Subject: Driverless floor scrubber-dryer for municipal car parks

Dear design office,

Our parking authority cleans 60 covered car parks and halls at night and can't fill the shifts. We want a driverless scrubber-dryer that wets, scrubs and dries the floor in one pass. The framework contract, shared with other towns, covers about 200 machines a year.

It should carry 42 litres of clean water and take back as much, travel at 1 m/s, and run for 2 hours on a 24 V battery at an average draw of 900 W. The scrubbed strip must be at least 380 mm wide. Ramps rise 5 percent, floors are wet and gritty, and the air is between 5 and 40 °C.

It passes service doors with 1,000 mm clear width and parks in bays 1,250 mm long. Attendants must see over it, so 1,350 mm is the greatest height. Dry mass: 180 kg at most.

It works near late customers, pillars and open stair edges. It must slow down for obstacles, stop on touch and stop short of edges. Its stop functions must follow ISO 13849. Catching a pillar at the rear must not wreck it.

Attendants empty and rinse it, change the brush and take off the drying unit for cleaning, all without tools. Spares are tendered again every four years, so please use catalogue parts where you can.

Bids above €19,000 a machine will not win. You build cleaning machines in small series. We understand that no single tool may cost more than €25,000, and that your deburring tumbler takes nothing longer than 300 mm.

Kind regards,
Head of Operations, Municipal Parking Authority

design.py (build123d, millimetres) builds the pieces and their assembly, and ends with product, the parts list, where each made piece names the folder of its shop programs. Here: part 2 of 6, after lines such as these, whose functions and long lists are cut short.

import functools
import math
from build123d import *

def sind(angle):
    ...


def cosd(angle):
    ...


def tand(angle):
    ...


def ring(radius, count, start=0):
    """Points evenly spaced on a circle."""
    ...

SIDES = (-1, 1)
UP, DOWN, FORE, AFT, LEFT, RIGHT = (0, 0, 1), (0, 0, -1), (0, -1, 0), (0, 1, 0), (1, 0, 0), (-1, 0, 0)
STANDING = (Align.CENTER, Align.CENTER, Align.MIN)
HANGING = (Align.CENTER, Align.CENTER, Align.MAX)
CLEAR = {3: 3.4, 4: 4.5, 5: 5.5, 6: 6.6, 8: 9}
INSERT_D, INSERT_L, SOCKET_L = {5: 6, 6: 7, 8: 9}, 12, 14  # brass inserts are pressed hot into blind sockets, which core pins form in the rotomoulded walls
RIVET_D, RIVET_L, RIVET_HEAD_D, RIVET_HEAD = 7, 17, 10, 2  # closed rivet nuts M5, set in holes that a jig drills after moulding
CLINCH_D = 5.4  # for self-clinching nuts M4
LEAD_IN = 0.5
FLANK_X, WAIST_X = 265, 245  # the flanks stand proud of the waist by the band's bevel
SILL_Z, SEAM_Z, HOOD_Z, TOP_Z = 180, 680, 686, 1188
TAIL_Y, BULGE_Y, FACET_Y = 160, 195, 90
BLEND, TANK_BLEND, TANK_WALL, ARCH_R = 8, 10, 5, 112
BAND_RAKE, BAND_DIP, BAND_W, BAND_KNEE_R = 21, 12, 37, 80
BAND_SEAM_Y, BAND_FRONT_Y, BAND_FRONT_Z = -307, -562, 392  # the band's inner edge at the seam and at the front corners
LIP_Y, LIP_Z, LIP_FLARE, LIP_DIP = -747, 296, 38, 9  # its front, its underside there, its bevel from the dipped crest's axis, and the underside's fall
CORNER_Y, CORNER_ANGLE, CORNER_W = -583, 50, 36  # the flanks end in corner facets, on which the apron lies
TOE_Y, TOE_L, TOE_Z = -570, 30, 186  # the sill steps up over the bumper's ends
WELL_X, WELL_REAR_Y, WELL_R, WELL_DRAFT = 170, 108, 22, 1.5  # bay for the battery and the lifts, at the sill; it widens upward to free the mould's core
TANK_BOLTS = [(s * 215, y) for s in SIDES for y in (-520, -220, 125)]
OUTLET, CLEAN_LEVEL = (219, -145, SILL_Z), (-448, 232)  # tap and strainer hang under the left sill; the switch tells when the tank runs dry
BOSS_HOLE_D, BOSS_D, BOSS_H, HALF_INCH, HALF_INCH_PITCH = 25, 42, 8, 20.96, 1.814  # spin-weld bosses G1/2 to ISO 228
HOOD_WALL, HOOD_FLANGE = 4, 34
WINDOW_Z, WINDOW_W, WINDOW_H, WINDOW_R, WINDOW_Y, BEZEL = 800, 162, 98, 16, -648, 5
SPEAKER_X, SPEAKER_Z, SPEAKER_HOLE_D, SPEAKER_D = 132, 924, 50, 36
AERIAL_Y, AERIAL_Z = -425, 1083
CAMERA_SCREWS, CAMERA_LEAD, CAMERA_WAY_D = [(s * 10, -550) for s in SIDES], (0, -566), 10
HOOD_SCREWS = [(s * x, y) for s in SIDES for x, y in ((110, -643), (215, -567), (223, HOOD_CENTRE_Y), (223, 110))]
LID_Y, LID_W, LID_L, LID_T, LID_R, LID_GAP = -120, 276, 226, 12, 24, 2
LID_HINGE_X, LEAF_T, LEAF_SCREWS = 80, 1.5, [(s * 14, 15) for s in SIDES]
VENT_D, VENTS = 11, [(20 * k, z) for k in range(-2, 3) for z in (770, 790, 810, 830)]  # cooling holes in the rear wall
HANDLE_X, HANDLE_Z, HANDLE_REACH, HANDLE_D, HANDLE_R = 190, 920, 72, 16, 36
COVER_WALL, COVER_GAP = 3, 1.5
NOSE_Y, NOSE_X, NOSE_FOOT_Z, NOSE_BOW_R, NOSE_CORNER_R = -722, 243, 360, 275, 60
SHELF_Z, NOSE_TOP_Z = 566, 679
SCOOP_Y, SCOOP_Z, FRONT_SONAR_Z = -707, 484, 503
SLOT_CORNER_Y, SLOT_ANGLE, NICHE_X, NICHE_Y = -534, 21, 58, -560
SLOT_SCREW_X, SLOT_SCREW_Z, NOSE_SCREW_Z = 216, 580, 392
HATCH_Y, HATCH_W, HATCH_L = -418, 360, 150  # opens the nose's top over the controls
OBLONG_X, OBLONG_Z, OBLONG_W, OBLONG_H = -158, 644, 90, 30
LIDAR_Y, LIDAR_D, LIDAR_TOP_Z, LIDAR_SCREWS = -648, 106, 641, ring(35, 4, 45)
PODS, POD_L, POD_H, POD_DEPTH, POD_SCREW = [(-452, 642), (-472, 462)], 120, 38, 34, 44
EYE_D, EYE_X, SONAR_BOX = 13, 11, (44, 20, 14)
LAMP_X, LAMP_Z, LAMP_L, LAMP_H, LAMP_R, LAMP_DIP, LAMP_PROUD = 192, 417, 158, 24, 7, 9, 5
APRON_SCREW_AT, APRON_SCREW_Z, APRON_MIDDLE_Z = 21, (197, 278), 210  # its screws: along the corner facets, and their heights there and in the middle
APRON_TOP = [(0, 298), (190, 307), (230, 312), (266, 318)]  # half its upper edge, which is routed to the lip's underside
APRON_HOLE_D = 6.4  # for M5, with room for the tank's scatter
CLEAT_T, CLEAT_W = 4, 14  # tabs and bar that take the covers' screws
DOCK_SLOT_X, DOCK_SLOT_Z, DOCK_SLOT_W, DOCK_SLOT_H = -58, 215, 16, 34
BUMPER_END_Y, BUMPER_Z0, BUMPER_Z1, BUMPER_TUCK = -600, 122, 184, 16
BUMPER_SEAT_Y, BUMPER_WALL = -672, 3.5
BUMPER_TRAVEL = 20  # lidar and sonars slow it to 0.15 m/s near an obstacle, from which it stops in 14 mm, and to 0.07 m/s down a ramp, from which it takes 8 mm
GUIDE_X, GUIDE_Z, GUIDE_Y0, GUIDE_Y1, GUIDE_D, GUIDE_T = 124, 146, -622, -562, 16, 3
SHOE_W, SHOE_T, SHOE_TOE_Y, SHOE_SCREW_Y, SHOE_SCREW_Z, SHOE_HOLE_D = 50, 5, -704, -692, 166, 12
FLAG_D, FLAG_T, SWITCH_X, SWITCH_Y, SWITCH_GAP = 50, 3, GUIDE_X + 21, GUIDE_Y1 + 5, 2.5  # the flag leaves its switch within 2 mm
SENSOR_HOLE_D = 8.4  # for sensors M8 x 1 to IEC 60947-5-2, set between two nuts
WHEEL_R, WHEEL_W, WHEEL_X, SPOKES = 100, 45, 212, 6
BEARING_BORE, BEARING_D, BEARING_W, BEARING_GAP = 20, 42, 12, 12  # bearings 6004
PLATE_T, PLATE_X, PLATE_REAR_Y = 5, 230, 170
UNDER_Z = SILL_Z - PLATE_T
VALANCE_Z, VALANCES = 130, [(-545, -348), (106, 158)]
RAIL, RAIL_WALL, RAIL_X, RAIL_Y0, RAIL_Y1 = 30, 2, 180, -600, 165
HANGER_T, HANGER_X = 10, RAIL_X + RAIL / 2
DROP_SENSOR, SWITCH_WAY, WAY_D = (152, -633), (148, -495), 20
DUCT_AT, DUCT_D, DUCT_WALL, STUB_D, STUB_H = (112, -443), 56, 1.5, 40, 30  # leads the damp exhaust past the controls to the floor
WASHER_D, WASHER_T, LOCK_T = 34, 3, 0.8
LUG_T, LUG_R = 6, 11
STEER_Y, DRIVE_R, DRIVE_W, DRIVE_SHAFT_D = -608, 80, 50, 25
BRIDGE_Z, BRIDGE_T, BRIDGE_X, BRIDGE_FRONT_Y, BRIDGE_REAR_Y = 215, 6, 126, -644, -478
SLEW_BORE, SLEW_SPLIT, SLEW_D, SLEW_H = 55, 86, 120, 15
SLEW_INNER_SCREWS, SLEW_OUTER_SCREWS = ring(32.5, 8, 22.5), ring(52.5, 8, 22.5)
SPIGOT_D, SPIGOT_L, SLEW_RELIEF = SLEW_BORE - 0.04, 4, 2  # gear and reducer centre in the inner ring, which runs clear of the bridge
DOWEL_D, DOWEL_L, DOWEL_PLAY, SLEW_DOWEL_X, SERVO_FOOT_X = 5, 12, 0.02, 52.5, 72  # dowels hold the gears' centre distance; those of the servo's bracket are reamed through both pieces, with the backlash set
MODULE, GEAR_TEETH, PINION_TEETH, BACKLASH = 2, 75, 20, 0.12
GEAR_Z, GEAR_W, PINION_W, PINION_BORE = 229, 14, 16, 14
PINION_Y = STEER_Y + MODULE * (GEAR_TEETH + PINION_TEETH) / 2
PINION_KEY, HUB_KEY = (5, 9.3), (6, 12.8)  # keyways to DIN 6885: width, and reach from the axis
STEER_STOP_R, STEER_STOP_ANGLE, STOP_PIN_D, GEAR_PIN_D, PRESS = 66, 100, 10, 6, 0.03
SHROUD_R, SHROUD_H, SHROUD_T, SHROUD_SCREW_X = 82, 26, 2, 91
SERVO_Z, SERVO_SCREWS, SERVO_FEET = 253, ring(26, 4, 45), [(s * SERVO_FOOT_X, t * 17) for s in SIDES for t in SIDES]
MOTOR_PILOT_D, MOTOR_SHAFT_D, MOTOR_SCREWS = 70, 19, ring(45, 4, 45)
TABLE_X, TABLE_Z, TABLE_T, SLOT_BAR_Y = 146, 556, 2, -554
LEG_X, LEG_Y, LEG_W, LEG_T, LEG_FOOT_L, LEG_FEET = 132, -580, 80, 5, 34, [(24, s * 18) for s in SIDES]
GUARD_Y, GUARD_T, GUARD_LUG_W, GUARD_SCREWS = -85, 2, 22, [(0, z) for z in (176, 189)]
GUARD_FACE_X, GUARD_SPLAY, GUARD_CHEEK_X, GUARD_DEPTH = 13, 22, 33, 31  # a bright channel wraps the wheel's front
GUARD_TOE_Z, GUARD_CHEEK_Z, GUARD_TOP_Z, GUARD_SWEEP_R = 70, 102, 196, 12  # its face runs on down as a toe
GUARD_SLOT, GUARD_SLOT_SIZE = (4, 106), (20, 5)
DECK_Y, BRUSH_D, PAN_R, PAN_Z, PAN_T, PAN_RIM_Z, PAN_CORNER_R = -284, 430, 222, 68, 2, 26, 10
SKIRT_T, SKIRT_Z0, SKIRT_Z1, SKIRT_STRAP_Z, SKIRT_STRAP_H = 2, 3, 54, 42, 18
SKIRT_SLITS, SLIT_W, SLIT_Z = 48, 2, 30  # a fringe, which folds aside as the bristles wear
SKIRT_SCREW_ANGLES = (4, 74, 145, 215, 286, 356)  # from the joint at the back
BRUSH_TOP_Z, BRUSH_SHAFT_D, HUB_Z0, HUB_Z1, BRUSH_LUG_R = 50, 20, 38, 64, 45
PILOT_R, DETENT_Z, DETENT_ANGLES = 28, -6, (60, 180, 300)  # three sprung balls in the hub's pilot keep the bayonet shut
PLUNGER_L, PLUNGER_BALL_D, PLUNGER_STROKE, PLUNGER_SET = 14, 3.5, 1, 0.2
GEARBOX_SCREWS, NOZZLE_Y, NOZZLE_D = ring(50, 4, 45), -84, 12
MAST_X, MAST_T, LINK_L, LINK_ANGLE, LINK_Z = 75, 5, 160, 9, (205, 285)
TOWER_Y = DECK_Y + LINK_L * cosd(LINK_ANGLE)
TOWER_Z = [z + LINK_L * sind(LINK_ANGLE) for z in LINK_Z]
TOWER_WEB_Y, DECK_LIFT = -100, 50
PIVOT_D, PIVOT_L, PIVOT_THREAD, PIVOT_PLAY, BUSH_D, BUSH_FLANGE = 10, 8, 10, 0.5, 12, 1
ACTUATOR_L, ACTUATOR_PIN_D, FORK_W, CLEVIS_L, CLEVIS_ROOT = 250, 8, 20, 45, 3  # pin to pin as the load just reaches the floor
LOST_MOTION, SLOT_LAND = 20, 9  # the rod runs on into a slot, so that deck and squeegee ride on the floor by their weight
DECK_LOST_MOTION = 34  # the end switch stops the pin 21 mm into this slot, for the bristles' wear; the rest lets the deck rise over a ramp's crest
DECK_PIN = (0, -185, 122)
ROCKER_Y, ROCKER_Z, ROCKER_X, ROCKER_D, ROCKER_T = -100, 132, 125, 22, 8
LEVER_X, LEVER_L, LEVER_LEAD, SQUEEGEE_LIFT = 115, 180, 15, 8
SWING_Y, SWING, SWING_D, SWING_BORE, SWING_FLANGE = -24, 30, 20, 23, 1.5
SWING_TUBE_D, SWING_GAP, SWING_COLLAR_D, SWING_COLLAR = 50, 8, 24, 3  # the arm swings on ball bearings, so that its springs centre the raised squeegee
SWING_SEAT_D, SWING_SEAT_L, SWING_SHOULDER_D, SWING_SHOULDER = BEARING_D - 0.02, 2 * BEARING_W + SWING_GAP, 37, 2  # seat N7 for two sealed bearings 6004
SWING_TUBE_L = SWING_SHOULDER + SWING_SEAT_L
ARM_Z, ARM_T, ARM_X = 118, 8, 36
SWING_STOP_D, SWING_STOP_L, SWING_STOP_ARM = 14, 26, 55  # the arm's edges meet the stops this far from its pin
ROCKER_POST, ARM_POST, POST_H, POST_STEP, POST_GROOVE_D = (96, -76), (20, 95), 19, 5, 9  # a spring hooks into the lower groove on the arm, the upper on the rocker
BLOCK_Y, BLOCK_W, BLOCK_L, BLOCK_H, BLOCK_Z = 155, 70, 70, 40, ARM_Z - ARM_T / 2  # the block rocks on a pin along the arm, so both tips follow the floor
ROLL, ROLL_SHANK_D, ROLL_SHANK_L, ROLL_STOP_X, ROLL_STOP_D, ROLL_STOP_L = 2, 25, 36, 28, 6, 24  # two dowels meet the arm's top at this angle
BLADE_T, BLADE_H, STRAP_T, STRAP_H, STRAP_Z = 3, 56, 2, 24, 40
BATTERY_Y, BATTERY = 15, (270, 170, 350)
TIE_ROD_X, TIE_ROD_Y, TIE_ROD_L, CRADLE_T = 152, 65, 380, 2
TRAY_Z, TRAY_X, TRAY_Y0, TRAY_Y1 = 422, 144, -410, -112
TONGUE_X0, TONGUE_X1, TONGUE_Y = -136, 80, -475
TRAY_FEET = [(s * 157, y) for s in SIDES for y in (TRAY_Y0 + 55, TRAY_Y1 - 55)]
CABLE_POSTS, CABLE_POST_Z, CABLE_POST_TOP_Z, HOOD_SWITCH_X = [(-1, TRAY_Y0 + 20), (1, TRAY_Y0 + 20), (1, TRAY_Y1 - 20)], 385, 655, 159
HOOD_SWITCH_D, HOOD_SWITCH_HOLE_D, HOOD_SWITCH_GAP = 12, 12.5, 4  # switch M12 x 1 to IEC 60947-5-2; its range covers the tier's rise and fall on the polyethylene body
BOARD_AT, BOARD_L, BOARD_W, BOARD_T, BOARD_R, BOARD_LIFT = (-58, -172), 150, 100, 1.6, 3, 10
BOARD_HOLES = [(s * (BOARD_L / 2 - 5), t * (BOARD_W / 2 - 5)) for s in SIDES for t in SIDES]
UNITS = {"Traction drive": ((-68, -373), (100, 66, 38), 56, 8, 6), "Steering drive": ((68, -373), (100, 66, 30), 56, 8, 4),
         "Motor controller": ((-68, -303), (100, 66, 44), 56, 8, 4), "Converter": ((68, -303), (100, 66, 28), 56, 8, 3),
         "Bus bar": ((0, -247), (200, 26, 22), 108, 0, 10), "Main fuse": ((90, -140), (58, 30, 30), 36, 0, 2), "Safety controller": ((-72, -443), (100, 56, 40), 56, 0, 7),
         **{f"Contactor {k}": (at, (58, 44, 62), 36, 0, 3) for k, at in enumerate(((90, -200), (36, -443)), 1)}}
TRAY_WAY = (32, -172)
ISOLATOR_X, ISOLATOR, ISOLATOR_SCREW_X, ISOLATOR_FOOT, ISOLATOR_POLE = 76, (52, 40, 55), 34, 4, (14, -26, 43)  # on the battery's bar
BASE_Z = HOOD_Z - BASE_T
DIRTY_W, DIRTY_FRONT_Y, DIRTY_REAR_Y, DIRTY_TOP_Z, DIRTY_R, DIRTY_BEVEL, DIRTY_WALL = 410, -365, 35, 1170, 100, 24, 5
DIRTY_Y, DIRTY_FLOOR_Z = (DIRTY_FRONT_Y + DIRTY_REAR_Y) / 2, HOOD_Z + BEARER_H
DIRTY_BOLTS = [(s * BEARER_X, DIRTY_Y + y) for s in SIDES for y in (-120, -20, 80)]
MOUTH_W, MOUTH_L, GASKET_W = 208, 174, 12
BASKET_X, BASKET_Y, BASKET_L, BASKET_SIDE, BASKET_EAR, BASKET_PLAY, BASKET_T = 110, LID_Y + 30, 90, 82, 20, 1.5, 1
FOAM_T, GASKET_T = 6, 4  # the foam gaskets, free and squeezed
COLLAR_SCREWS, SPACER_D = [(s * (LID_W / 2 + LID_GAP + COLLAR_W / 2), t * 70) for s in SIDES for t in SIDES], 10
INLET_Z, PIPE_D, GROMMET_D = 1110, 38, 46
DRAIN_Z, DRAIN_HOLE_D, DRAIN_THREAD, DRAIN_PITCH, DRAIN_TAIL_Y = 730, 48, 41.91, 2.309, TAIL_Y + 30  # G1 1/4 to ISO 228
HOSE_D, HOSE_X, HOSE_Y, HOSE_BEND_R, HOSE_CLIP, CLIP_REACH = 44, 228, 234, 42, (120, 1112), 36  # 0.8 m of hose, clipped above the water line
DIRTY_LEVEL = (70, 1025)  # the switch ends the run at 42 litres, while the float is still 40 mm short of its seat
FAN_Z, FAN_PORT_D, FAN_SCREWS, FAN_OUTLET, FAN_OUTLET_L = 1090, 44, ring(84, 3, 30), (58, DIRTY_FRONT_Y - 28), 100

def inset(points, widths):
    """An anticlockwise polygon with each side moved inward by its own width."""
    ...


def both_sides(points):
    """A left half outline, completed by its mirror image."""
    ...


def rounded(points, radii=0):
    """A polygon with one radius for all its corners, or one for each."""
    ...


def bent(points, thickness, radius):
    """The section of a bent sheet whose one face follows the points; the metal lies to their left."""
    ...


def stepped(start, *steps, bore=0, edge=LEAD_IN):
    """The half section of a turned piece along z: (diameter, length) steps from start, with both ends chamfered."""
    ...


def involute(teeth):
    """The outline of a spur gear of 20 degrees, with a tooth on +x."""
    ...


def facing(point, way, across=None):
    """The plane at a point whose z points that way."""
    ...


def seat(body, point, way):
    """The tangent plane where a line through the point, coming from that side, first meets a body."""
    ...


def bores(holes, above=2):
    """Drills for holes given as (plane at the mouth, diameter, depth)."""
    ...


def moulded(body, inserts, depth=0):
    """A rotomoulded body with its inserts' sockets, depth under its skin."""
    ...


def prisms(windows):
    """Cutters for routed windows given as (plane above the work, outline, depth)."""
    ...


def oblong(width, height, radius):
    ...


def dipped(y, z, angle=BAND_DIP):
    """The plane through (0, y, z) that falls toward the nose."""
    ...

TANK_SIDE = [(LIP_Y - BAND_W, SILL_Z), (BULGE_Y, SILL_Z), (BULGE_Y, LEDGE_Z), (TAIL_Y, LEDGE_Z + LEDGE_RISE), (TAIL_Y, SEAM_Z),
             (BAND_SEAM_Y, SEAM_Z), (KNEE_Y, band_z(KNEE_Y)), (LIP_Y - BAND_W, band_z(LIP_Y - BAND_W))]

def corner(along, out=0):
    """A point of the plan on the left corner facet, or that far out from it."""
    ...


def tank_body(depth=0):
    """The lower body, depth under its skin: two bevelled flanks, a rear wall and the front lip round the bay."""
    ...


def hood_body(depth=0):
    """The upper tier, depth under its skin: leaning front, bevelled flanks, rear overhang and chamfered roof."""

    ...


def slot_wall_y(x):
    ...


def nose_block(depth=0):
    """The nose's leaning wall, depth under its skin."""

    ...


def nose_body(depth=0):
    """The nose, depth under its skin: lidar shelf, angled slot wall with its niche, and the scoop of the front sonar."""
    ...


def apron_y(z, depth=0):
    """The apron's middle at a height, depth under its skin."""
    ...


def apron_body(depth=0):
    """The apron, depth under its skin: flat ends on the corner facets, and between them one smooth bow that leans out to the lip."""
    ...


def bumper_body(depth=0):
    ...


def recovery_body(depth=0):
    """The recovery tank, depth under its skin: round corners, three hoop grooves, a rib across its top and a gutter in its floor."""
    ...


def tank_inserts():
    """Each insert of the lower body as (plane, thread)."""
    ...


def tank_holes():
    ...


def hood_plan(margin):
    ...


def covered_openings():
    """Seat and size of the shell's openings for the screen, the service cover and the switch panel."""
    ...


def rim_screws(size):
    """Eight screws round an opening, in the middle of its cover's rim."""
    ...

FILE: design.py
def hood_windows():
    return [(Plane((0, 0, HOOD_Z), LEFT, DOWN), mirror(hood_plan(HOOD_FLANGE), Plane.XZ, mode=Mode.PRIVATE).face(), 7),
            (facing((0, LID_Y, TOP_Z), UP), oblong(LID_W + 2 * LID_GAP, LID_L + 2 * LID_GAP, LID_R + LID_GAP), 7),
            (facing((0, -682, WINDOW_Z), FORE), oblong(WINDOW_W + 2 * BEZEL, WINDOW_H + 2 * BEZEL, WINDOW_R + BEZEL), 38),
            *[(plane, oblong(*size, 6), 7) for plane, size in covered_openings()]]


def speaker_seat():
    return seat(hood_body(), (SPEAKER_X, 0, SPEAKER_Z), FORE)


def camera_seats():
    return [seat(hood_body(), (x, y, 0), UP) for x, y in (*CAMERA_SCREWS, CAMERA_LEAD)]


LID_HINGE_Y, LID_HINGE_Z = LID_Y - LID_L / 2 - LID_GAP / 2, TOP_Z + 3


def leaf_screws(side):
    """Screws of the lid's hinges: side -1 on the shell, 1 on the lid."""
    return [(s * LID_HINGE_X + x, LID_HINGE_Y + side * y) for s in SIDES for x, y in LEAF_SCREWS]


def foot_seats():
    """The rivet nuts in the shell's bottom flange."""
    return [facing((x, y, HOOD_Z), DOWN) for x, y in HOOD_SCREWS]


def rim_seats():
    """The rivet nuts round each of the covered openings."""
    return [[plane.shift_origin(plane.from_local_coords(point)) for point in rim_screws(size)] for plane, size in covered_openings()]


def clip_seat():
    return seat(hood_body(), (HOSE_CLIP[0], 0, HOSE_CLIP[1]), AFT)


def hood_holes():
    *screws, lead = camera_seats()
    holes = [*[(facing((x, LID_Y + y, TOP_Z), UP), CLEAR[5]) for x, y in COLLAR_SCREWS], (clip_seat(), CLEAR[4]),
             *[(facing((s * WAIST_X, AERIAL_Y, AERIAL_Z), (s, 0, 0)), CLEAR[4]) for s in SIDES],
             *[(facing((s * HANDLE_X, TAIL_Y, HANDLE_Z), AFT), CLEAR[8]) for s in SIDES],
             *[(plane, RIVET_D) for planes in (foot_seats(), *rim_seats()) for plane in planes],
             *[(facing((x, y, TOP_Z), UP), CLEAR[4]) for x, y in leaf_screws(-1)],
             *[(plane, CLEAR[4]) for plane in screws], (lead, CAMERA_WAY_D),
             *[(facing((x, TAIL_Y, z), AFT), VENT_D) for x, z in VENTS],
             (facing((0, TAIL_Y, DRAIN_Z), AFT), PIPE_D + 8), (speaker_seat(), SPEAKER_HOLE_D)]
    return [(plane, d, 13) for plane, d in holes] + [(facing((0, TAIL_Y + 36, INLET_Z), AFT), PIPE_D + 5, 30)]


def pod_seats():
    return [seat(nose_block(), (0, y, z), (s, 0, 0)) for s in SIDES for y, z in PODS]


def slot_seat(x, z):
    return facing((x, slot_wall_y(x), z), (math.copysign(sind(SLOT_ANGLE), x), -cosd(SLOT_ANGLE), 0), (cosd(SLOT_ANGLE), math.copysign(sind(SLOT_ANGLE), x), 0))


def nose_screw_seats():
    return [*[slot_seat(s * SLOT_SCREW_X, SLOT_SCREW_Z) for s in SIDES], seat(nose_block(), (0, 0, NOSE_SCREW_Z), FORE)]


def lamp_seat(side):
    return seat(nose_block(), (side * LAMP_X, 0, LAMP_Z), FORE)


def nose_holes():
    holes = [(plane, CLEAR[4]) for plane in nose_screw_seats()] + [(lamp_seat(s), 6) for s in SIDES]
    for pod in pod_seats():
        holes += [(pod, 10), *[(pod.shift_origin(pod.origin + pod.x_dir * s * POD_SCREW), CLEAR[4]) for s in SIDES]]
    return [(plane, d, 9) for plane, d in holes] + [(facing((s * EYE_X, SCOOP_Y - 5, FRONT_SONAR_Z), FORE), EYE_D, 15) for s in SIDES]


NOSE_FOOT = dipped(BAND_FRONT_Y, BAND_FRONT_Z).offset(COVER_GAP)  # the plane of the nose's lower edge


def nose_rear_edge():
    """What is routed off the nose's cheeks, seen from the side: it follows the band, with a gap."""
    _, _, _, _, _, top, knee, foot = inset(TANK_SIDE, [-COVER_GAP] * 8)
    way = Vector(0, cosd(BAND_DIP), sind(BAND_DIP))
    square = (top[0] - 16 * tand(BAND_RAKE), top[1] - 16)
    above = (square[0] - 30 * way.Z, square[1] + 30 * way.Y)
    below = (knee[0] - 70 * way.Y, knee[1] - 70 * way.Z)
    return [above, square, knee, below], BAND_KNEE_R - TANK_BLEND - COVER_GAP


def nose_windows():
    return [(facing((0, LIDAR_Y, SHELF_Z + 1), UP), Face(Wire.make_circle(LIDAR_D / 2 + 1.5)), 14),
            (slot_seat(OBLONG_X, OBLONG_Z), oblong(OBLONG_W, OBLONG_H, OBLONG_H / 2), 5),
            (facing((0, HATCH_Y, NOSE_TOP_Z), UP), oblong(HATCH_W, HATCH_L, 20), 5)]


def corner_seats():
    """The inserts in the corner facets, right then left."""
    x, y = corner(APRON_SCREW_AT)
    return [facing((s * x, y, z), (s * sind(CORNER_ANGLE), -cosd(CORNER_ANGLE), 0)) for s in SIDES for z in APRON_SCREW_Z]


def apron_seats():
    """The apron's corner screws and its middle one."""
    return [*[plane.offset(COVER_WALL) for plane in corner_seats()], seat(apron_body(), (0, 0, APRON_MIDDLE_Z), FORE)]


def apron_top():
    """The three arcs of its upper edge, from right to left, each by three points."""
    points = [(-x, z) for x, z in APRON_TOP[:0:-1]] + APRON_TOP
    return [points[k:k + 3] for k in (0, 2, 4)]


def apron_holes():
    return [(plane, APRON_HOLE_D, 9) for plane in apron_seats()]


def apron_windows():
    return [(facing((DOCK_SLOT_X, apron_y(DOCK_SLOT_Z) - 2, DOCK_SLOT_Z), FORE), oblong(DOCK_SLOT_W, DOCK_SLOT_H, 4), 16)]


def bumper_inserts():
    return [(facing((s * GUIDE_X, y, z), way), 6) for s in SIDES for y, z, way in ((SHOE_SCREW_Y, BUMPER_Z0, DOWN), (BUMPER_SEAT_Y, SHOE_SCREW_Z, AFT))]


def recovery_inserts():
    return ([(facing((x, y, DIRTY_FLOOR_Z), DOWN), 6) for x, y in DIRTY_BOLTS] + [(facing((x, DIRTY_FRONT_Y, FAN_Z + z), FORE), 6) for x, z in FAN_SCREWS]
            + [(facing((x, LID_Y + y, DIRTY_TOP_Z), UP), 5) for x, y in COLLAR_SCREWS])


def recovery_ports():
    """Inlet, drain and level switch in the tank's rear wall."""
    return [facing((x, DIRTY_REAR_Y, z), AFT) for x, z in ((0, INLET_Z), (0, DRAIN_Z), DIRTY_LEVEL)]


def recovery_holes():
    ports = [*zip(recovery_ports(), (GROMMET_D, DRAIN_HOLE_D, BOSS_HOLE_D)), (facing((0, DIRTY_FRONT_Y, FAN_Z), FORE), FAN_PORT_D)]
    return [(plane, d, 14) for plane, d in ports]


def recovery_windows():
    """The mouth. The debris tray's side walls drop into two notches of unequal length, so that it fits in one place and one way round."""
    x, y, notch, rear = MOUTH_W / 2, MOUTH_L / 2, BASKET_X + BASKET_PLAY, BASKET_Y - LID_Y + BASKET_SIDE / 2 + BASKET_PLAY
    outline = []
    for s, ear in ((1, BASKET_EAR), (-1, 0)):
        front = rear - BASKET_SIDE - ear - 2 * BASKET_PLAY
        outline += [(s * u, v) for u, v in ((x, -y), (x, front), (notch, front), (notch, rear), (x, rear), (x, y))][::s]
    return [(facing((0, LID_Y, DIRTY_TOP_Z), UP), rounded(outline, [10, 2, 3.5, 3.5, 2, 10] * 2), 8)]


# ---------------------------------------------------------------- mouldings
def tank_hollow():
    """The water's room; the melt webs the lower corner bosses to the floor."""
    with BuildPart(mode=Mode.PRIVATE) as hollow:
        add(moulded(tank_body, tank_inserts(), TANK_WALL))
        for plane in corner_seats()[::2]:
            with BuildSketch(facing(plane.origin, DOWN, plane.z_dir)):
                SlotCenterToCenter(2 * INSERT_L, INSERT_D[5] + 2 * TANK_WALL - 0.6)
            extrude(amount=TANK_BLEND, mode=Mode.SUBTRACT)
    return hollow.part


def make_solution_tank():
    with BuildPart() as tank:
        add(moulded(tank_body, tank_inserts()))
        add(tank_hollow(), mode=Mode.SUBTRACT)
        add(bores(tank_holes()), mode=Mode.SUBTRACT)
    return tank.part


def make_upper_shell():
    with BuildPart() as shell:
        add(hood_body())
        add(hood_body(HOOD_WALL), mode=Mode.SUBTRACT)
        add(prisms([(plane.offset(1), outline, depth + 1) for plane, outline, depth in hood_windows()]), mode=Mode.SUBTRACT)
        add(bores(hood_holes()), mode=Mode.SUBTRACT)
    return shell.part


def make_nose_cover():
    """Its own origin lies in the plane of its lower edge, NOSE_FOOT."""
    edge, radius = nose_rear_edge()
    above, _, _, below = edge
    with BuildPart(mode=Mode.PRIVATE) as cover:
        add(nose_body())
        add(nose_body(COVER_WALL), mode=Mode.SUBTRACT)
        extrude(Plane.YZ * rounded([*edge, (below[0], 250), (0, 250), (0, above[1])], [0, 0, radius, 0, 0, 0, 0]), amount=FLANK_X, both=True, mode=Mode.SUBTRACT)
        split(bisect_by=NOSE_FOOT, keep=Keep.TOP)
        add(prisms([(plane.offset(1), outline, depth + 1) for plane, outline, depth in nose_windows()]), mode=Mode.SUBTRACT)
        add(bores(nose_holes()), mode=Mode.SUBTRACT)
    with BuildPart() as piece:
        add(cover.part.solid().transform_shape(NOSE_FOOT.forward_transform))
    return piece.part


def make_apron():
    with BuildPart() as apron:
        add(apron_body())
        add(apron_body(COVER_WALL), mode=Mode.SUBTRACT)
        split(bisect_by=Plane.XY.offset(TOE_Z), keep=Keep.TOP)
        with BuildSketch(Plane.XZ):
            with BuildLine():
                arcs = [ThreePointArc(*points) for points in apron_top()]
                Polyline(arcs[0] @ 0, (-FLANK_X, SEAM_Z), (FLANK_X, SEAM_Z), arcs[-1] @ 1)
            make_face()
        extrude(amount=-LIP_Y, mode=Mode.SUBTRACT)
        with Locations((0, corner(0, COVER_WALL)[1])):  # its ends are trimmed just inside the flanks
            Box(2 * (FLANK_X - COVER_GAP), FLANK_X, APRON_TOP[-1][1] - COVER_GAP, align=(Align.CENTER, Align.MAX, Align.MIN), mode=Mode.INTERSECT)
        add(prisms(apron_windows()), mode=Mode.SUBTRACT)
        add(bores(apron_holes()), mode=Mode.SUBTRACT)
    return apron.part


def make_bumper():
    with BuildPart() as bumper:
        add(moulded(bumper_body, bumper_inserts()))
        add(moulded(bumper_body, bumper_inserts(), BUMPER_WALL), mode=Mode.SUBTRACT)
    return bumper.part


def make_recovery_tank():
    with BuildPart() as tank:
        add(moulded(recovery_body, recovery_inserts()))
        add(moulded(recovery_body, recovery_inserts(), DIRTY_WALL), mode=Mode.SUBTRACT)
        add(prisms(recovery_windows()), mode=Mode.SUBTRACT)
        add(bores(recovery_holes()), mode=Mode.SUBTRACT)
    return tank.part


# ---------------------------------------------------------------- chassis weldment
def pierce(points, d, plane=Plane.XY):
    """Holes right through the piece being built, square to the plane."""
    return [Solid.make_cylinder(d / 2, 3000, Plane(plane.from_local_coords((x, y, -1500)), plane.x_dir, plane.z_dir)) for x, y in points]


TABLE_FEET = [(s * (LEG_X + x), LEG_Y + y) for s in SIDES for x, y in LEG_FEET]
CHASSIS_WAYS = [(s * SWITCH_WAY[0], SWITCH_WAY[1]) for s in SIDES]  # for the leads of the bumper's switches and of the valve


def make_chassis_plate():
    (front0, front1), (rear0, rear1) = VALANCES
    stop = BUMPER_SEAT_Y + SHOE_T + BUMPER_TRAVEL
    outline = [(104, -630), (108, stop), (160, stop), (PLATE_X, -574), (PLATE_X, front0), (FLANK_X, front0), (FLANK_X, front1), (PLATE_X, front1),
               (PLATE_X, -82), (WHEEL_X - 5, -82), (WHEEL_X - 5, 78), (PLATE_X, 78), (PLATE_X, rear0), (FLANK_X, rear0), (FLANK_X, rear1), (PLATE_X, rear1), (PLATE_X, PLATE_REAR_Y)]
    with BuildPart() as plate:
        extrude(Plane.XZ * bent([(WAIST_X, VALANCE_Z), (WAIST_X, SILL_Z), (-WAIST_X, SILL_Z), (-WAIST_X, VALANCE_Z)], PLATE_T, PLATE_T), amount=700, both=True)
        with BuildSketch():
            add(rounded(both_sides(outline)))
            with Locations((0, STEER_Y)):
                Circle(100, mode=Mode.SUBTRACT)
                Rectangle(200, 100, align=(Align.CENTER, Align.MAX), mode=Mode.SUBTRACT)
            with Locations((0, DECK_Y + 5)):
                RectangleRounded(186, 242, 20, mode=Mode.SUBTRACT)
            with Locations((LEVER_X, ROCKER_Y)):
                RectangleRounded(14, 70, 5, mode=Mode.SUBTRACT)
            with Locations(*TANK_BOLTS):
                SlotCenterToCenter(5, CLEAR[8] + 1, rotation=90, mode=Mode.SUBTRACT)  # for the moulding's scatter
            with Locations((OUTLET[0] + 20, OUTLET[1])):
                SlotCenterToCenter(40, BOSS_D + 6, mode=Mode.SUBTRACT)
            for x, length in ((7, 48), (21, 20)):  # the exhaust's grille
                with Locations(*[(DUCT_AT[0] + s * x, DUCT_AT[1]) for s in SIDES]):
                    SlotOverall(length, 9, rotation=90, mode=Mode.SUBTRACT)
        extrude(amount=SILL_Z, mode=Mode.INTERSECT)
        add(pierce(TABLE_FEET + TRAY_FEET, 5), mode=Mode.SUBTRACT)
        add(pierce([(s * TIE_ROD_X, TIE_ROD_Y) for s in SIDES], CLEAR[6]), mode=Mode.SUBTRACT)
        add(pierce([(s * DROP_SENSOR[0], DROP_SENSOR[1]) for s in SIDES], SENSOR_HOLE_D), mode=Mode.SUBTRACT)
        add(pierce(CHASSIS_WAYS, WAY_D), mode=Mode.SUBTRACT)
    return plate.part


def tube(d, wall, length):
    with BuildPart(mode=Mode.PRIVATE) as piece:
        revolve(stepped(0, (d, length), bore=d - 2 * wall, edge=0), Axis.Z)
    return piece.part


DUCT_L = BASE_Z - GASKET_T - SILL_Z


def make_exhaust_duct():
    return tube(DUCT_D, DUCT_WALL, DUCT_L)


def make_exhaust_stub():
    return tube(STUB_D, DUCT_WALL, STUB_H)


def box_section(width, height, length):
    """It runs forward from y = 0."""
    with BuildPart(mode=Mode.PRIVATE) as piece:
        with BuildSketch(Plane.XZ):
            RectangleRounded(width, height, 4)
            RectangleRounded(width - 2 * RAIL_WALL, height - 2 * RAIL_WALL, 4 - RAIL_WALL, mode=Mode.SUBTRACT)
        extrude(amount=length)
    return piece.part


def make_rail():
    return box_section(RAIL, RAIL, RAIL_Y1 - RAIL_Y0)


def lug(outline, radii, holes, thickness=LUG_T, slot=None):
    """A flat piece standing in the plane x = 0: its outline in y and z, its holes as (y, z, diameter), and the two ends of a slot for an actuator's pin."""
    with BuildPart(mode=Mode.PRIVATE) as piece:
        with BuildSketch(Plane.YZ):
            add(rounded(outline, radii))
            for y, z, d in holes:
                with Locations((y, z)):
                    Circle(d / 2, mode=Mode.SUBTRACT)
            if slot:
                SlotCenterPoint((Vector(slot[0]) + Vector(slot[1])) / 2, slot[1], ACTUATOR_PIN_D + 0.2, mode=Mode.SUBTRACT)
        extrude(amount=thickness / 2, both=True)
    return piece.part


def make_axle_hanger():
    top = UNDER_Z - WHEEL_R
    return lug([(-24, -26), (24, -26), (70, top), (-70, top)], [20, 20, 0, 0], [(0, 0, 16)], HANGER_T)


def make_rocker_hanger():
    top = UNDER_Z - ROCKER_Z
    return lug([(-15, -15), (15, -15), (32, top), (-32, top)], [12, 12, 0, 0], [(0, 0, BUSH_D)])


def make_tower_lug():
    reach = TOWER_WEB_Y - DECK_PIN[1]
    return lug([(-LUG_R - 1, -LUG_R), (reach, -LUG_R), (reach, 30), (-LUG_R - 1, LUG_R)], [8, 0, 0, 8], [(0, 0, ACTUATOR_PIN_D)])


def make_actuator_post():
    foot = SILL_Z - ROCKER_Z - LEVER_L
    return lug([(-36, foot), (LUG_R + 20, foot), (LUG_R, LUG_R + 1), (-LUG_R - 1, LUG_R + 1)], [0, 0, 8, 8], [(0, 0, ACTUATOR_PIN_D)])

def make_drive_bridge():
    top = BRIDGE_Z + BRIDGE_T
    tongue = apron_y(BRIDGE_Z, COVER_WALL + CLEAT_T)
    with BuildPart() as bridge:
        extrude(Plane.XZ * bent([(BRIDGE_X, SILL_Z), (BRIDGE_X, top), (-BRIDGE_X, top), (-BRIDGE_X, SILL_Z)], BRIDGE_T, 8), amount=720)
        extrude(rounded(both_sides([(22, tongue), (40, -678), (104, BRIDGE_FRONT_Y), (BRIDGE_X + 5, BRIDGE_FRONT_Y), (BRIDGE_X + 5, BRIDGE_REAR_Y)])), amount=top, mode=Mode.INTERSECT)
        steer, servo = Plane((0, STEER_Y, 0)), Plane((0, PINION_Y, 0))
        add(pierce([(0, 0)], SLEW_SPLIT + 2 * SLEW_RELIEF, steer), mode=Mode.SUBTRACT)
        add(pierce(pair(SLEW_DOWEL_X), DOWEL_D - PRESS, steer), mode=Mode.SUBTRACT)
        add(pierce(SLEW_OUTER_SCREWS, CLEAR[5], steer), mode=Mode.SUBTRACT)
        add(pierce(STEER_STOPS, STOP_PIN_D - PRESS, steer), mode=Mode.SUBTRACT)
        add(pierce(pair(SHROUD_SCREW_X), 5, steer), mode=Mode.SUBTRACT)
        add(pierce(SERVO_FEET, 6, servo), mode=Mode.SUBTRACT)
        add(pierce(pair(SERVO_FOOT_X), DOWEL_D - PRESS, servo), mode=Mode.SUBTRACT)
    return bridge.part


STEER_STOPS = [(s * STEER_STOP_R * sind(STEER_STOP_ANGLE), -STEER_STOP_R * cosd(STEER_STOP_ANGLE)) for s in SIDES]


def make_link_tower():
    back, top = TOWER_WEB_Y + MAST_T, DECK_PIN[2] + ACTUATOR_L + 36
    with BuildPart() as tower:
        extrude(Plane.XY.offset(SILL_Z) * bent([(MAST_X, TOWER_Y - 20), (MAST_X, back), (-MAST_X, back), (-MAST_X, TOWER_Y - 20)], MAST_T, MAST_T), amount=top - SILL_Z)
        add(pierce([(TOWER_Y, z) for z in TOWER_Z], 8, Plane.YZ), mode=Mode.SUBTRACT)
    return tower.part


def make_apron_tab():
    """Welded to the bridge's tongue, it takes the apron's middle screw; z = 0 lies on the apron."""
    with BuildPart() as tab:
        extrude(oblong(CLEAT_W, 2 * (BRIDGE_Z + BRIDGE_T - APRON_MIDDLE_Z - 1), 2), amount=-CLEAT_T)
        Hole(5 / 2)
    return tab.part


def make_bumper_guide():
    """The pin runs along y through the origin, and the switch beside it; the right one is the same, turned round."""
    half, top = (GUIDE_Y1 - GUIDE_Y0) / 2, UNDER_Z - GUIDE_Z
    with BuildPart() as guide:
        extrude(Plane.YZ.offset(-15) * bent([(half, -16), (half, top), (-half, top), (-half, -16)], GUIDE_T, GUIDE_T), amount=SWITCH_X - GUIDE_X + 23)
        with BuildSketch(Plane.XZ):
            SlotCenterToCenter(3, GUIDE_D + 0.2)  # takes up the moulding's scatter, and lets one corner give alone
            with Locations((SWITCH_X - GUIDE_X, 0)):
                Circle(SENSOR_HOLE_D / 2)
        extrude(amount=half, both=True, mode=Mode.SUBTRACT)
    return guide.part


def make_battery_cradle():
    half = BATTERY[1] / 2 + CRADLE_T + 2.5
    with BuildPart() as cradle:
        extrude(Plane.YZ * bent([(-half, 30), (-half, 0), (half, 0), (half, 30)], CRADLE_T, CRADLE_T), amount=BATTERY[0] / 2 - 8, both=True)
    return cradle.part


def hat(half, height, foot, thickness):
    """The section of a hat-shaped sheet that stands on z = 0; half is to the outside of its legs."""
    inner = half - thickness
    return Plane.XZ * bent([(-foot, 0), (-inner, 0), (-inner, height - thickness), (inner, height - thickness), (inner, 0), (foot, 0)], thickness, thickness)


def make_battery_bar():
    with BuildPart() as bar:
        extrude(oblong(2 * TIE_ROD_X + 24, 40, 6), amount=PLATE_T)
        add(pierce([(s * TIE_ROD_X, 0) for s in SIDES], CLEAR[6]), mode=Mode.SUBTRACT)
        add(pierce(pair(ISOLATOR_SCREW_X), 4, Plane((ISOLATOR_X, 0, 0))), mode=Mode.SUBTRACT)
    return bar.part


def unit_screws(units):
    return [(x + s * half, y) for (x, y), _, half, _, _ in units.values() for s in SIDES]


def board_screws():
    return [(BOARD_AT[0] + x, BOARD_AT[1] + y) for x, y in BOARD_HOLES]


def make_control_tray():
    height = TRAY_Z - SILL_Z
    with BuildPart() as tray:
        extrude(Pos(0, TRAY_Y1) * hat(TRAY_X, height, WELL_X - 2, 2), amount=TRAY_Y1 - TRAY_Y0, dir=FORE)
        extrude(Plane.XY.offset(height) * rounded([(TONGUE_X0, TONGUE_Y), (TONGUE_X1, TONGUE_Y), (TONGUE_X1, TRAY_Y0), (TONGUE_X0, TRAY_Y0)], [6, 6, 0, 0]), amount=-2)
        with BuildSketch(Plane.YZ), Locations(((TRAY_Y0 + TRAY_Y1) / 2, height / 2)):
            RectangleRounded(TRAY_Y1 - TRAY_Y0 - 80, height - 70, 20)
        extrude(amount=WELL_X, both=True, mode=Mode.SUBTRACT)
        add(pierce(TRAY_FEET, CLEAR[5]), mode=Mode.SUBTRACT)
        add(pierce(unit_screws(UNITS), CLINCH_D), mode=Mode.SUBTRACT)
        add(pierce(board_screws(), 4.2), mode=Mode.SUBTRACT)
        add(pierce([TRAY_WAY], WAY_D), mode=Mode.SUBTRACT)  # way for the lifts' leads
    return tray.part


def tie_slots(points):
    """Pairs of slots for cable ties."""
    with BuildSketch(mode=Mode.PRIVATE) as slots, Locations(*points), GridLocations(10, 0, 2, 1):
        SlotOverall(7, 3, rotation=90)
    return slots.sketch


def make_cable_post():
    """The looms are tied to it; x = 0 lies on the tray's leg, and its flange takes the upper tier's switch."""
    with BuildPart() as post:
        extrude(Plane.XZ * bent([(WELL_X - 2 - TRAY_X, CABLE_POST_TOP_Z), (0, CABLE_POST_TOP_Z), (0, CABLE_POST_Z)], 2, 2), amount=12, both=True)
        extrude(Plane.YZ * tie_slots([(0, z) for z in (488, 530, 582, 615)]), amount=2, mode=Mode.SUBTRACT)
        add(pierce([(HOOD_SWITCH_X - TRAY_X, 0)], HOOD_SWITCH_HOLE_D), mode=Mode.SUBTRACT)
    return post.part


def make_lidar_table():
    """z = 0 is its top."""
    with BuildPart() as table:
        extrude(rounded(both_sides([(36, SCOOP_Y + 8), (60, -688), (TABLE_X, LEG_Y - LEG_W / 2), (TABLE_X, LEG_Y + LEG_W / 2)]), 3), amount=-TABLE_T)
        add(pierce(LIDAR_SCREWS, CLEAR[4], Plane((0, LIDAR_Y, 0))), mode=Mode.SUBTRACT)
        add(pierce([(0, LIDAR_Y)], 30), mode=Mode.SUBTRACT)
        extrude(tie_slots([(x, SLOT_BAR_Y - 12) for x in (-58, -38)]), amount=-TABLE_T, mode=Mode.SUBTRACT)
    return table.part


def make_table_leg():
    """x = 0 is its inner face; the foot points outward."""
    with BuildPart() as leg:
        extrude(Plane.XZ * bent([(0, TABLE_Z - TABLE_T - SILL_Z), (0, 0), (LEG_FOOT_L, 0)], LEG_T, LEG_T), amount=LEG_W / 2, both=True)
        add(pierce(LEG_FEET, CLEAR[5]), mode=Mode.SUBTRACT)
    return leg.part


def make_slot_bar():
    """Carries the slot wall's two screws."""
    end = slot_seat(SLOT_SCREW_X, SLOT_SCREW_Z).offset(-COVER_WALL)
    tip = end.origin + end.x_dir * 9
    knee = tip.X - (tip.Y - SLOT_BAR_Y) / tand(SLOT_ANGLE)
    with BuildPart() as bar:
        extrude(Plane.XY.offset(TABLE_Z) * bent([(-tip.X, tip.Y), (-knee, SLOT_BAR_Y), (knee, SLOT_BAR_Y), (tip.X, tip.Y)], CLEAT_T, CLEAT_T), amount=38)
        add(bores([(plane, 4, 8) for plane in nose_screw_seats()[:2]]), mode=Mode.SUBTRACT)
    return bar.part


SONAR_BRACKET_Y = SCOOP_Y + COVER_WALL + 1


def make_sonar_bracket():
    """Its tail runs down behind the nose and takes the middle screw."""
    under, knee = TABLE_Z - TABLE_T, SCOOP_Z - 14
    pad = nose_screw_seats()[2].offset(-COVER_WALL)
    low, high = (pad.origin + pad.y_dir * along for along in (-12, 16))
    with BuildPart() as bracket:
        extrude(Plane.YZ * bent([(SONAR_BRACKET_Y + 20, under), (SONAR_BRACKET_Y, under), (SONAR_BRACKET_Y, knee), (high.Y, high.Z), (low.Y, low.Z)], 2, 2), amount=24, both=True)
        outline = both_sides([(CLEAT_W / 2, NOSE_FOOT_Z), (CLEAT_W / 2, high.Z + 10), (24, knee - 10), (24, under)])
        extrude(Plane.XZ * rounded(outline), amount=-LIP_Y, mode=Mode.INTERSECT)
        add(pierce([(s * EYE_X, FRONT_SONAR_Z) for s in SIDES], EYE_D, Plane.XZ), mode=Mode.SUBTRACT)
        add(bores([(pad, CLINCH_D, 3)]), mode=Mode.SUBTRACT)
    return bracket.part


# ---------------------------------------------------------------- rear wheels and steering
JOURNAL = 2 * BEARING_W + BEARING_GAP


def make_stub_axle():
    """z = 0 is the shoulder under the inner bearing."""
    collar = WHEEL_X - HANGER_X - HANGER_T
    with BuildPart() as axle:
        revolve(stepped(-collar - 32, (16, 28), (13, 4), (26, collar), (BEARING_BORE, JOURNAL - 0.5), edge=1), Axis.Z)
        with Locations((0, 0, JOURNAL - 0.5)):
            Hole(4, 20)
    return axle.part


def make_bearing_spacer(length=BEARING_GAP):
    with BuildPart() as spacer:
        revolve(stepped(0, (26, length), bore=BEARING_BORE + 0.5), Axis.Z)
    return spacer.part


def make_end_washer():
    with BuildPart() as washer:
        Cylinder(WASHER_D / 2, WASHER_T, align=STANDING)
        Hole(CLEAR[8] / 2)
    return washer.part


def keyway(width, reach):
    """A keyway to DIN 6885 along +x, reaching that far from the axis."""
    return Solid.make_box(reach, width, 400, Plane((0, -width / 2, -200)))


def ring_gear_blank():
    """z = 0 stands on the slewing ring."""
    hub = GEAR_Z - BRIDGE_Z
    with BuildPart(mode=Mode.PRIVATE) as blank:
        revolve(stepped(-SPIGOT_L, (SPIGOT_D, SPIGOT_L), (78, hub), (MODULE * (GEAR_TEETH + 2), GEAR_W), bore=34, edge=0), Axis.Z)
        chamfer(blank.edges().group_by(Axis.Z)[0].sort_by(SortBy.RADIUS)[-1], LEAD_IN)
        with Locations((0, 0, hub + GEAR_W)):
            Cylinder(MOTOR_PILOT_D / 2, 3.5, align=HANGING, mode=Mode.SUBTRACT)
    return blank.part


GEAR_SEAT = 18  # height of the counterbores' floors


def make_ring_gear():
    top = GEAR_Z + GEAR_W - BRIDGE_Z
    with BuildPart() as gear:
        add(ring_gear_blank())
        extrude(involute(GEAR_TEETH), amount=top, both=True, mode=Mode.INTERSECT)
        with Locations(*[(x, y, top) for x, y in SLEW_INNER_SCREWS]):
            CounterBoreHole(CLEAR[5] / 2, 5, top - GEAR_SEAT)
        add(pierce(MOTOR_SCREWS, 6), mode=Mode.SUBTRACT)
        add(pierce([(0, -STEER_STOP_R)], GEAR_PIN_D - PRESS), mode=Mode.SUBTRACT)
    return gear.part


def pinion_blank():
    with BuildPart(mode=Mode.PRIVATE) as blank:
        revolve(stepped(0, (MODULE * (PINION_TEETH + 2), PINION_W), bore=PINION_BORE), Axis.Z)
    return blank.part


def make_pinion():
    with BuildPart() as pinion:
        add(pinion_blank())
        extrude(involute(PINION_TEETH), amount=PINION_W, mode=Mode.INTERSECT)
        add(keyway(*PINION_KEY), mode=Mode.SUBTRACT)
    return pinion.part


def make_servo_bracket():
    with BuildPart() as bracket:
        extrude(hat(55, SERVO_Z - BRIDGE_Z - BRIDGE_T, 84, 3), amount=30, both=True)
        add(pierce([(0, 0)], 40.1), mode=Mode.SUBTRACT)
        add(pierce(SERVO_SCREWS, CLEAR[5]), mode=Mode.SUBTRACT)
        add(pierce(SERVO_FEET, CLEAR[6]), mode=Mode.SUBTRACT)
        add(pierce(pair(SERVO_FOOT_X), DOWEL_D + DOWEL_PLAY), mode=Mode.SUBTRACT)
    return bracket.part


def make_gear_shroud():
    """Keeps fingers and leads out of the steering gears; its open tail runs under the servo's bracket."""
    tail = PINION_Y - STEER_Y + 27
    with BuildPart() as shroud:
        extrude(oblong(2 * SHROUD_SCREW_X + 16, 16, 8), amount=3)
        for wall, mode in ((0, Mode.ADD), (SHROUD_T, Mode.SUBTRACT)):
            Cylinder(SHROUD_R - wall, SHROUD_H - wall, align=STANDING, mode=mode)
            Box(96 - 2 * wall, tail - wall, SHROUD_H - wall, align=(Align.CENTER, Align.MIN, Align.MIN), mode=mode)
        with Locations((0, tail - SHROUD_T, 0)):
            Box(96 - 2 * SHROUD_T, 54, SHROUD_H, align=(Align.CENTER, Align.MAX, Align.MIN), mode=Mode.SUBTRACT)
        add(pierce([(0, 0)], 110), mode=Mode.SUBTRACT)
        add(pierce(pair(SHROUD_SCREW_X), CLEAR[5]), mode=Mode.SUBTRACT)
    return shroud.part


def make_wheel_guard():
    """y = 0 lies on the reducer's lug."""
    fold, rear = (GUARD_FACE_X, -GUARD_T), GUARD_DEPTH - GUARD_T
    half = [(GUARD_CHEEK_X, rear), (GUARD_CHEEK_X, (GUARD_CHEEK_X - GUARD_FACE_X) * tand(GUARD_SPLAY) - GUARD_T), fold]
    splay = Plane((*fold, 0), (cosd(GUARD_SPLAY), sind(GUARD_SPLAY), 0), (sind(GUARD_SPLAY), -cosd(GUARD_SPLAY), 0))
    relief = splay * rounded([(1.5, GUARD_TOE_Z), (GUARD_DEPTH, GUARD_TOE_Z), (GUARD_DEPTH, GUARD_CHEEK_Z), (9, GUARD_CHEEK_Z)], [0, 0, 0, GUARD_SWEEP_R])
    with BuildPart() as guard:
        extrude(Plane.XY.offset(GUARD_TOE_Z) * bent(both_sides(half)[::-1], GUARD_T, GUARD_T), amount=GUARD_TOP_Z - GUARD_TOE_Z)
        with BuildPart(mode=Mode.SUBTRACT):
            extrude(relief, amount=GUARD_DEPTH, both=True)
            mirror(about=Plane.YZ)
        fillet(guard.edges().filter_by(Axis.X).group_by(Axis.Y)[-1], 8)
        with BuildSketch(Plane.XZ):
            with Locations(GUARD_SLOT):
                SlotOverall(*GUARD_SLOT_SIZE, rotation=90)
            with Locations(*GUARD_SCREWS):
                Circle(CLEAR[5] / 2)
        extrude(amount=GUARD_T, mode=Mode.SUBTRACT)
    return guard.part


# ---------------------------------------------------------------- brush deck
def skirt_seats(radius, z):
    return [facing((radius * sind(a), radius * cosd(a), z), (sind(a), cosd(a), 0)) for a in SKIRT_SCREW_ANGLES]


def make_deck_pan():
    """z = 0 is its top."""
    rim = PAN_RIM_Z - PAN_Z
    with BuildPart() as pan:
        revolve(Plane.XZ * bent([(PAN_R, rim), (PAN_R, 0), (18, 0)], PAN_T, PAN_CORNER_R), Axis.Z)
        add(pierce(GEARBOX_SCREWS, CLEAR[8]), mode=Mode.SUBTRACT)
        add(pierce([(0, NOZZLE_Y)], NOZZLE_D + 0.5), mode=Mode.SUBTRACT)
        add(bores([(plane, CLEAR[4], PAN_T + 1) for plane in skirt_seats(PAN_R, SKIRT_STRAP_Z - PAN_Z)]), mode=Mode.SUBTRACT)
    return pan.part


def hoop(radius, thickness, z0, z1):
    """A strip round the pan, its ends 2 degrees apart at the back."""
    with BuildPart(mode=Mode.PRIVATE) as strip:
        with BuildSketch(Plane.XY.offset(z0)):
            Circle(radius + thickness)
            Circle(radius, mode=Mode.SUBTRACT)
            Polygon((0, 0), (300 * tand(1), 300), (-300 * tand(1), 300), align=None, mode=Mode.SUBTRACT)
        extrude(amount=z1 - z0)
        add(bores([(plane, CLEAR[4], thickness + 1) for plane in skirt_seats(radius + thickness, SKIRT_STRAP_Z)]), mode=Mode.SUBTRACT)
    return strip.part


def make_splash_skirt():
    with BuildPart() as skirt:
        add(hoop(PAN_R, SKIRT_T, SKIRT_Z0, SKIRT_Z1))
        with PolarLocations(PAN_R, SKIRT_SLITS, 180 / SKIRT_SLITS):
            Box(4 * SKIRT_T, SLIT_W, SLIT_Z, align=STANDING, mode=Mode.SUBTRACT)
    return skirt.part


def make_skirt_strap():
    return hoop(PAN_R + SKIRT_T, STRAP_T, SKIRT_STRAP_Z - SKIRT_STRAP_H / 2, SKIRT_STRAP_Z + SKIRT_STRAP_H / 2)


def make_motor_plate():
    """z = 0 lies on the pan, round the brush's axis."""
    outline = [(50, -66), (MAST_X + 8, -38), (MAST_X + 8, 38), (18, DECK_PIN[1] - DECK_Y + 24)]
    with BuildPart() as plate:
        extrude(rounded(both_sides(outline), 8), amount=MAST_T)
        add(pierce([(0, 0)], 50.2), mode=Mode.SUBTRACT)
        add(pierce(GEARBOX_SCREWS, CLEAR[8]), mode=Mode.SUBTRACT)
    return plate.part


def make_mast_cheek():
    foot, top = PAN_Z + MAST_T, LINK_Z[1] + 16
    return lug([(-32, foot), (32, foot), (18, top), (-18, top)], [0, 0, 12, 12], [(0, z, 8) for z in LINK_Z], MAST_T)


def make_deck_lug():
    foot = PAN_Z + MAST_T - DECK_PIN[2]
    return lug([(-17, foot), (17, foot), (LUG_R, SLOT_LAND), (-LUG_R, SLOT_LAND)], [0, 0, 8, 8], [], slot=[(0, 0), (0, -DECK_LOST_MOTION)])


def make_deck_link():
    with BuildPart() as link:
        with BuildSketch(Plane.YZ):
            with Locations((LINK_L / 2, 0)):
                SlotCenterToCenter(LINK_L, 28)
            with Locations((0, 0), (LINK_L, 0)):
                Circle(BUSH_D / 2, mode=Mode.SUBTRACT)
        extrude(amount=LUG_T / 2, both=True)
    return link.part


def brush_hub_blank():
    with BuildPart(mode=Mode.PRIVATE) as blank:
        revolve(stepped(HUB_Z0 - BRUSH_TOP_Z, (2 * PILOT_R, BRUSH_TOP_Z - HUB_Z0), (116, 10), (44, HUB_Z1 - BRUSH_TOP_Z - 10), bore=BRUSH_SHAFT_D), Axis.Z)
    return blank.part


def detent_seats():
    """Where the ball plungers' faces lie, just under the pilot's skin."""
    return [facing((0, 0, DETENT_Z), (cosd(a), sind(a), 0)).offset(PILOT_R - PLUNGER_SET) for a in DETENT_ANGLES]


def make_brush_hub():
    """z = 0 bears on the brush."""
    with BuildPart() as hub:
        add(brush_hub_blank())
        add(keyway(*HUB_KEY), mode=Mode.SUBTRACT)
        add(pierce(ring(BRUSH_LUG_R, 3), 8), mode=Mode.SUBTRACT)
        add(bores([(plane, 6, PILOT_R - 8) for plane in detent_seats()]), mode=Mode.SUBTRACT)
    return hub.part


def make_actuator_pin():
    """z = 0 is under its head; the groove takes a clip DIN 6799 size 6."""
    with BuildPart() as pin:
        revolve(stepped(-FORK_W - 3.5, (ACTUATOR_PIN_D - 0.05, 2.5), (6, 0.8), (ACTUATOR_PIN_D - 0.05, FORK_W + 0.2), (12, 2.5)), Axis.Z)
    return pin.part


# ---------------------------------------------------------------- squeegee
def make_rocker_shaft():
    with BuildPart() as shaft:
        revolve(stepped(-ROCKER_X, (ROCKER_D, 2 * ROCKER_X)), Axis.Z)
        add(bores([(facing((0, 0, s * ROCKER_X), (0, 0, s)), 8, 16) for s in SIDES]), mode=Mode.SUBTRACT)
    return shaft.part


STOP_BESIDE = ARM_X + SWING_STOP_D / 2
SWING_STOPS = [(s * (SWING_STOP_ARM * sind(SWING) + STOP_BESIDE * cosd(SWING)), SWING_STOP_ARM * cosd(SWING) - STOP_BESIDE * sind(SWING)) for s in SIDES]


def make_rocker_plate():
    """Its origin lies on the swing axis."""
    front = ROCKER_Y + ROCKER_D / 2 - SWING_Y
    post = (ROCKER_POST[0], ROCKER_POST[1] - SWING_Y)
    x, y = SWING_STOPS[1]
    with BuildPart() as plate:
        with BuildSketch():
            add(rounded(both_sides([(post[0] + 10, front), (post[0] + 10, post[1] + 10), (x + 12, y + 15), (x - 16, y + 15), (x - 32, SWING_TUBE_D / 2 + ROCKER_T)]), [0, 14, 14, 10, 10, 10, 10, 14, 14, 0]))
            Circle(SWING_TUBE_D / 2 + 0.1, mode=Mode.SUBTRACT)
        extrude(amount=ROCKER_T / 2, both=True)
        add(pierce([(s * post[0], post[1]) for s in SIDES], 8), mode=Mode.SUBTRACT)
        add(pierce(SWING_STOPS, SWING_STOP_D + 0.2), mode=Mode.SUBTRACT)
    return plate.part


def make_swing_stop():
    with BuildPart() as stop:
        Cylinder(SWING_STOP_D / 2, SWING_STOP_L, align=STANDING)
    return stop.part


def make_rocker_lever():
    top, front, rear = LEVER_L + LUG_R, -LEVER_LEAD, LOST_MOTION - LEVER_LEAD
    return lug([(-22, -6), (22, -6), (rear + SLOT_LAND, top), (front - SLOT_LAND, top)], [4, 4, 8, 8], [(0, 0, ROCKER_D + 0.2)], slot=[(front, LEVER_L), (rear, LEVER_L)])


def make_swing_tube(stock=0):
    """The squeegee's weight bears on the shoulder under the lower bearing. The seat keeps some stock until the rocker is welded."""
    with BuildPart() as tube:
        revolve(stepped(0, (SWING_TUBE_D, SWING_TUBE_L), bore=SWING_SHOULDER_D), Axis.Z)
        with Locations((0, 0, SWING_TUBE_L)):
            Hole(SWING_SEAT_D / 2 - stock, SWING_SEAT_L)
        chamfer(tube.edges(Select.LAST).filter_by(GeomType.CIRCLE).sort_by(Axis.Z)[-1], LEAD_IN + stock)
    return tube.part


SWING_PIN_H = SWING_COLLAR + SWING_SEAT_L - 0.5  # the end washer clamps the inner rings and their spacer to the collar


def make_swing_pin():
    """z = 0 is the arm's top; it passes through the arm and is welded under it."""
    with BuildPart() as pin:
        revolve(stepped(-ARM_T - 6, (SWING_D - 0.05, ARM_T + 6), (SWING_COLLAR_D, SWING_COLLAR), (BEARING_BORE - 0.02, SWING_PIN_H - SWING_COLLAR)), Axis.Z)
        with Locations((0, 0, SWING_PIN_H)):
            Hole(4, 18)
    return pin.part


ROLL_PIN_Y, ROLL_PIN_L = BLOCK_Y - SWING_FLANGE, BLOCK_L + 2 * SWING_FLANGE + 0.5


def make_squeegee_arm():
    """Its origin lies on the floor under the swing axis; the roll pin is welded into the slot in its end."""
    end = ROLL_PIN_Y - SWING_Y
    with BuildPart() as arm:
        with BuildSketch(Plane.XY.offset(ARM_Z - ARM_T)):
            add(rounded(both_sides([(24, -24), (ARM_X, 6), (ARM_X, end - 2)]), [12, 20, 2, 2, 20, 12]))
            Circle(SWING_D / 2 + 0.1, mode=Mode.SUBTRACT)
            with Locations((0, end)):
                Rectangle(ROLL_SHANK_D + 0.2, 2 * ROLL_SHANK_L, mode=Mode.SUBTRACT)
        extrude(amount=ARM_T)
        add(pierce([(s * ARM_POST[0], ARM_POST[1] - SWING_Y) for s in SIDES], 8), mode=Mode.SUBTRACT)
    return arm.part


def make_roll_pin():
    """z = 0 is its shoulder."""
    with BuildPart() as pin:
        revolve(stepped(-ROLL_SHANK_L, (ROLL_SHANK_D, ROLL_SHANK_L), (SWING_D - 0.05, ROLL_PIN_L)), Axis.Z)
        with Locations((0, 0, ROLL_PIN_L)):
            Hole(4, 18)
    return pin.part
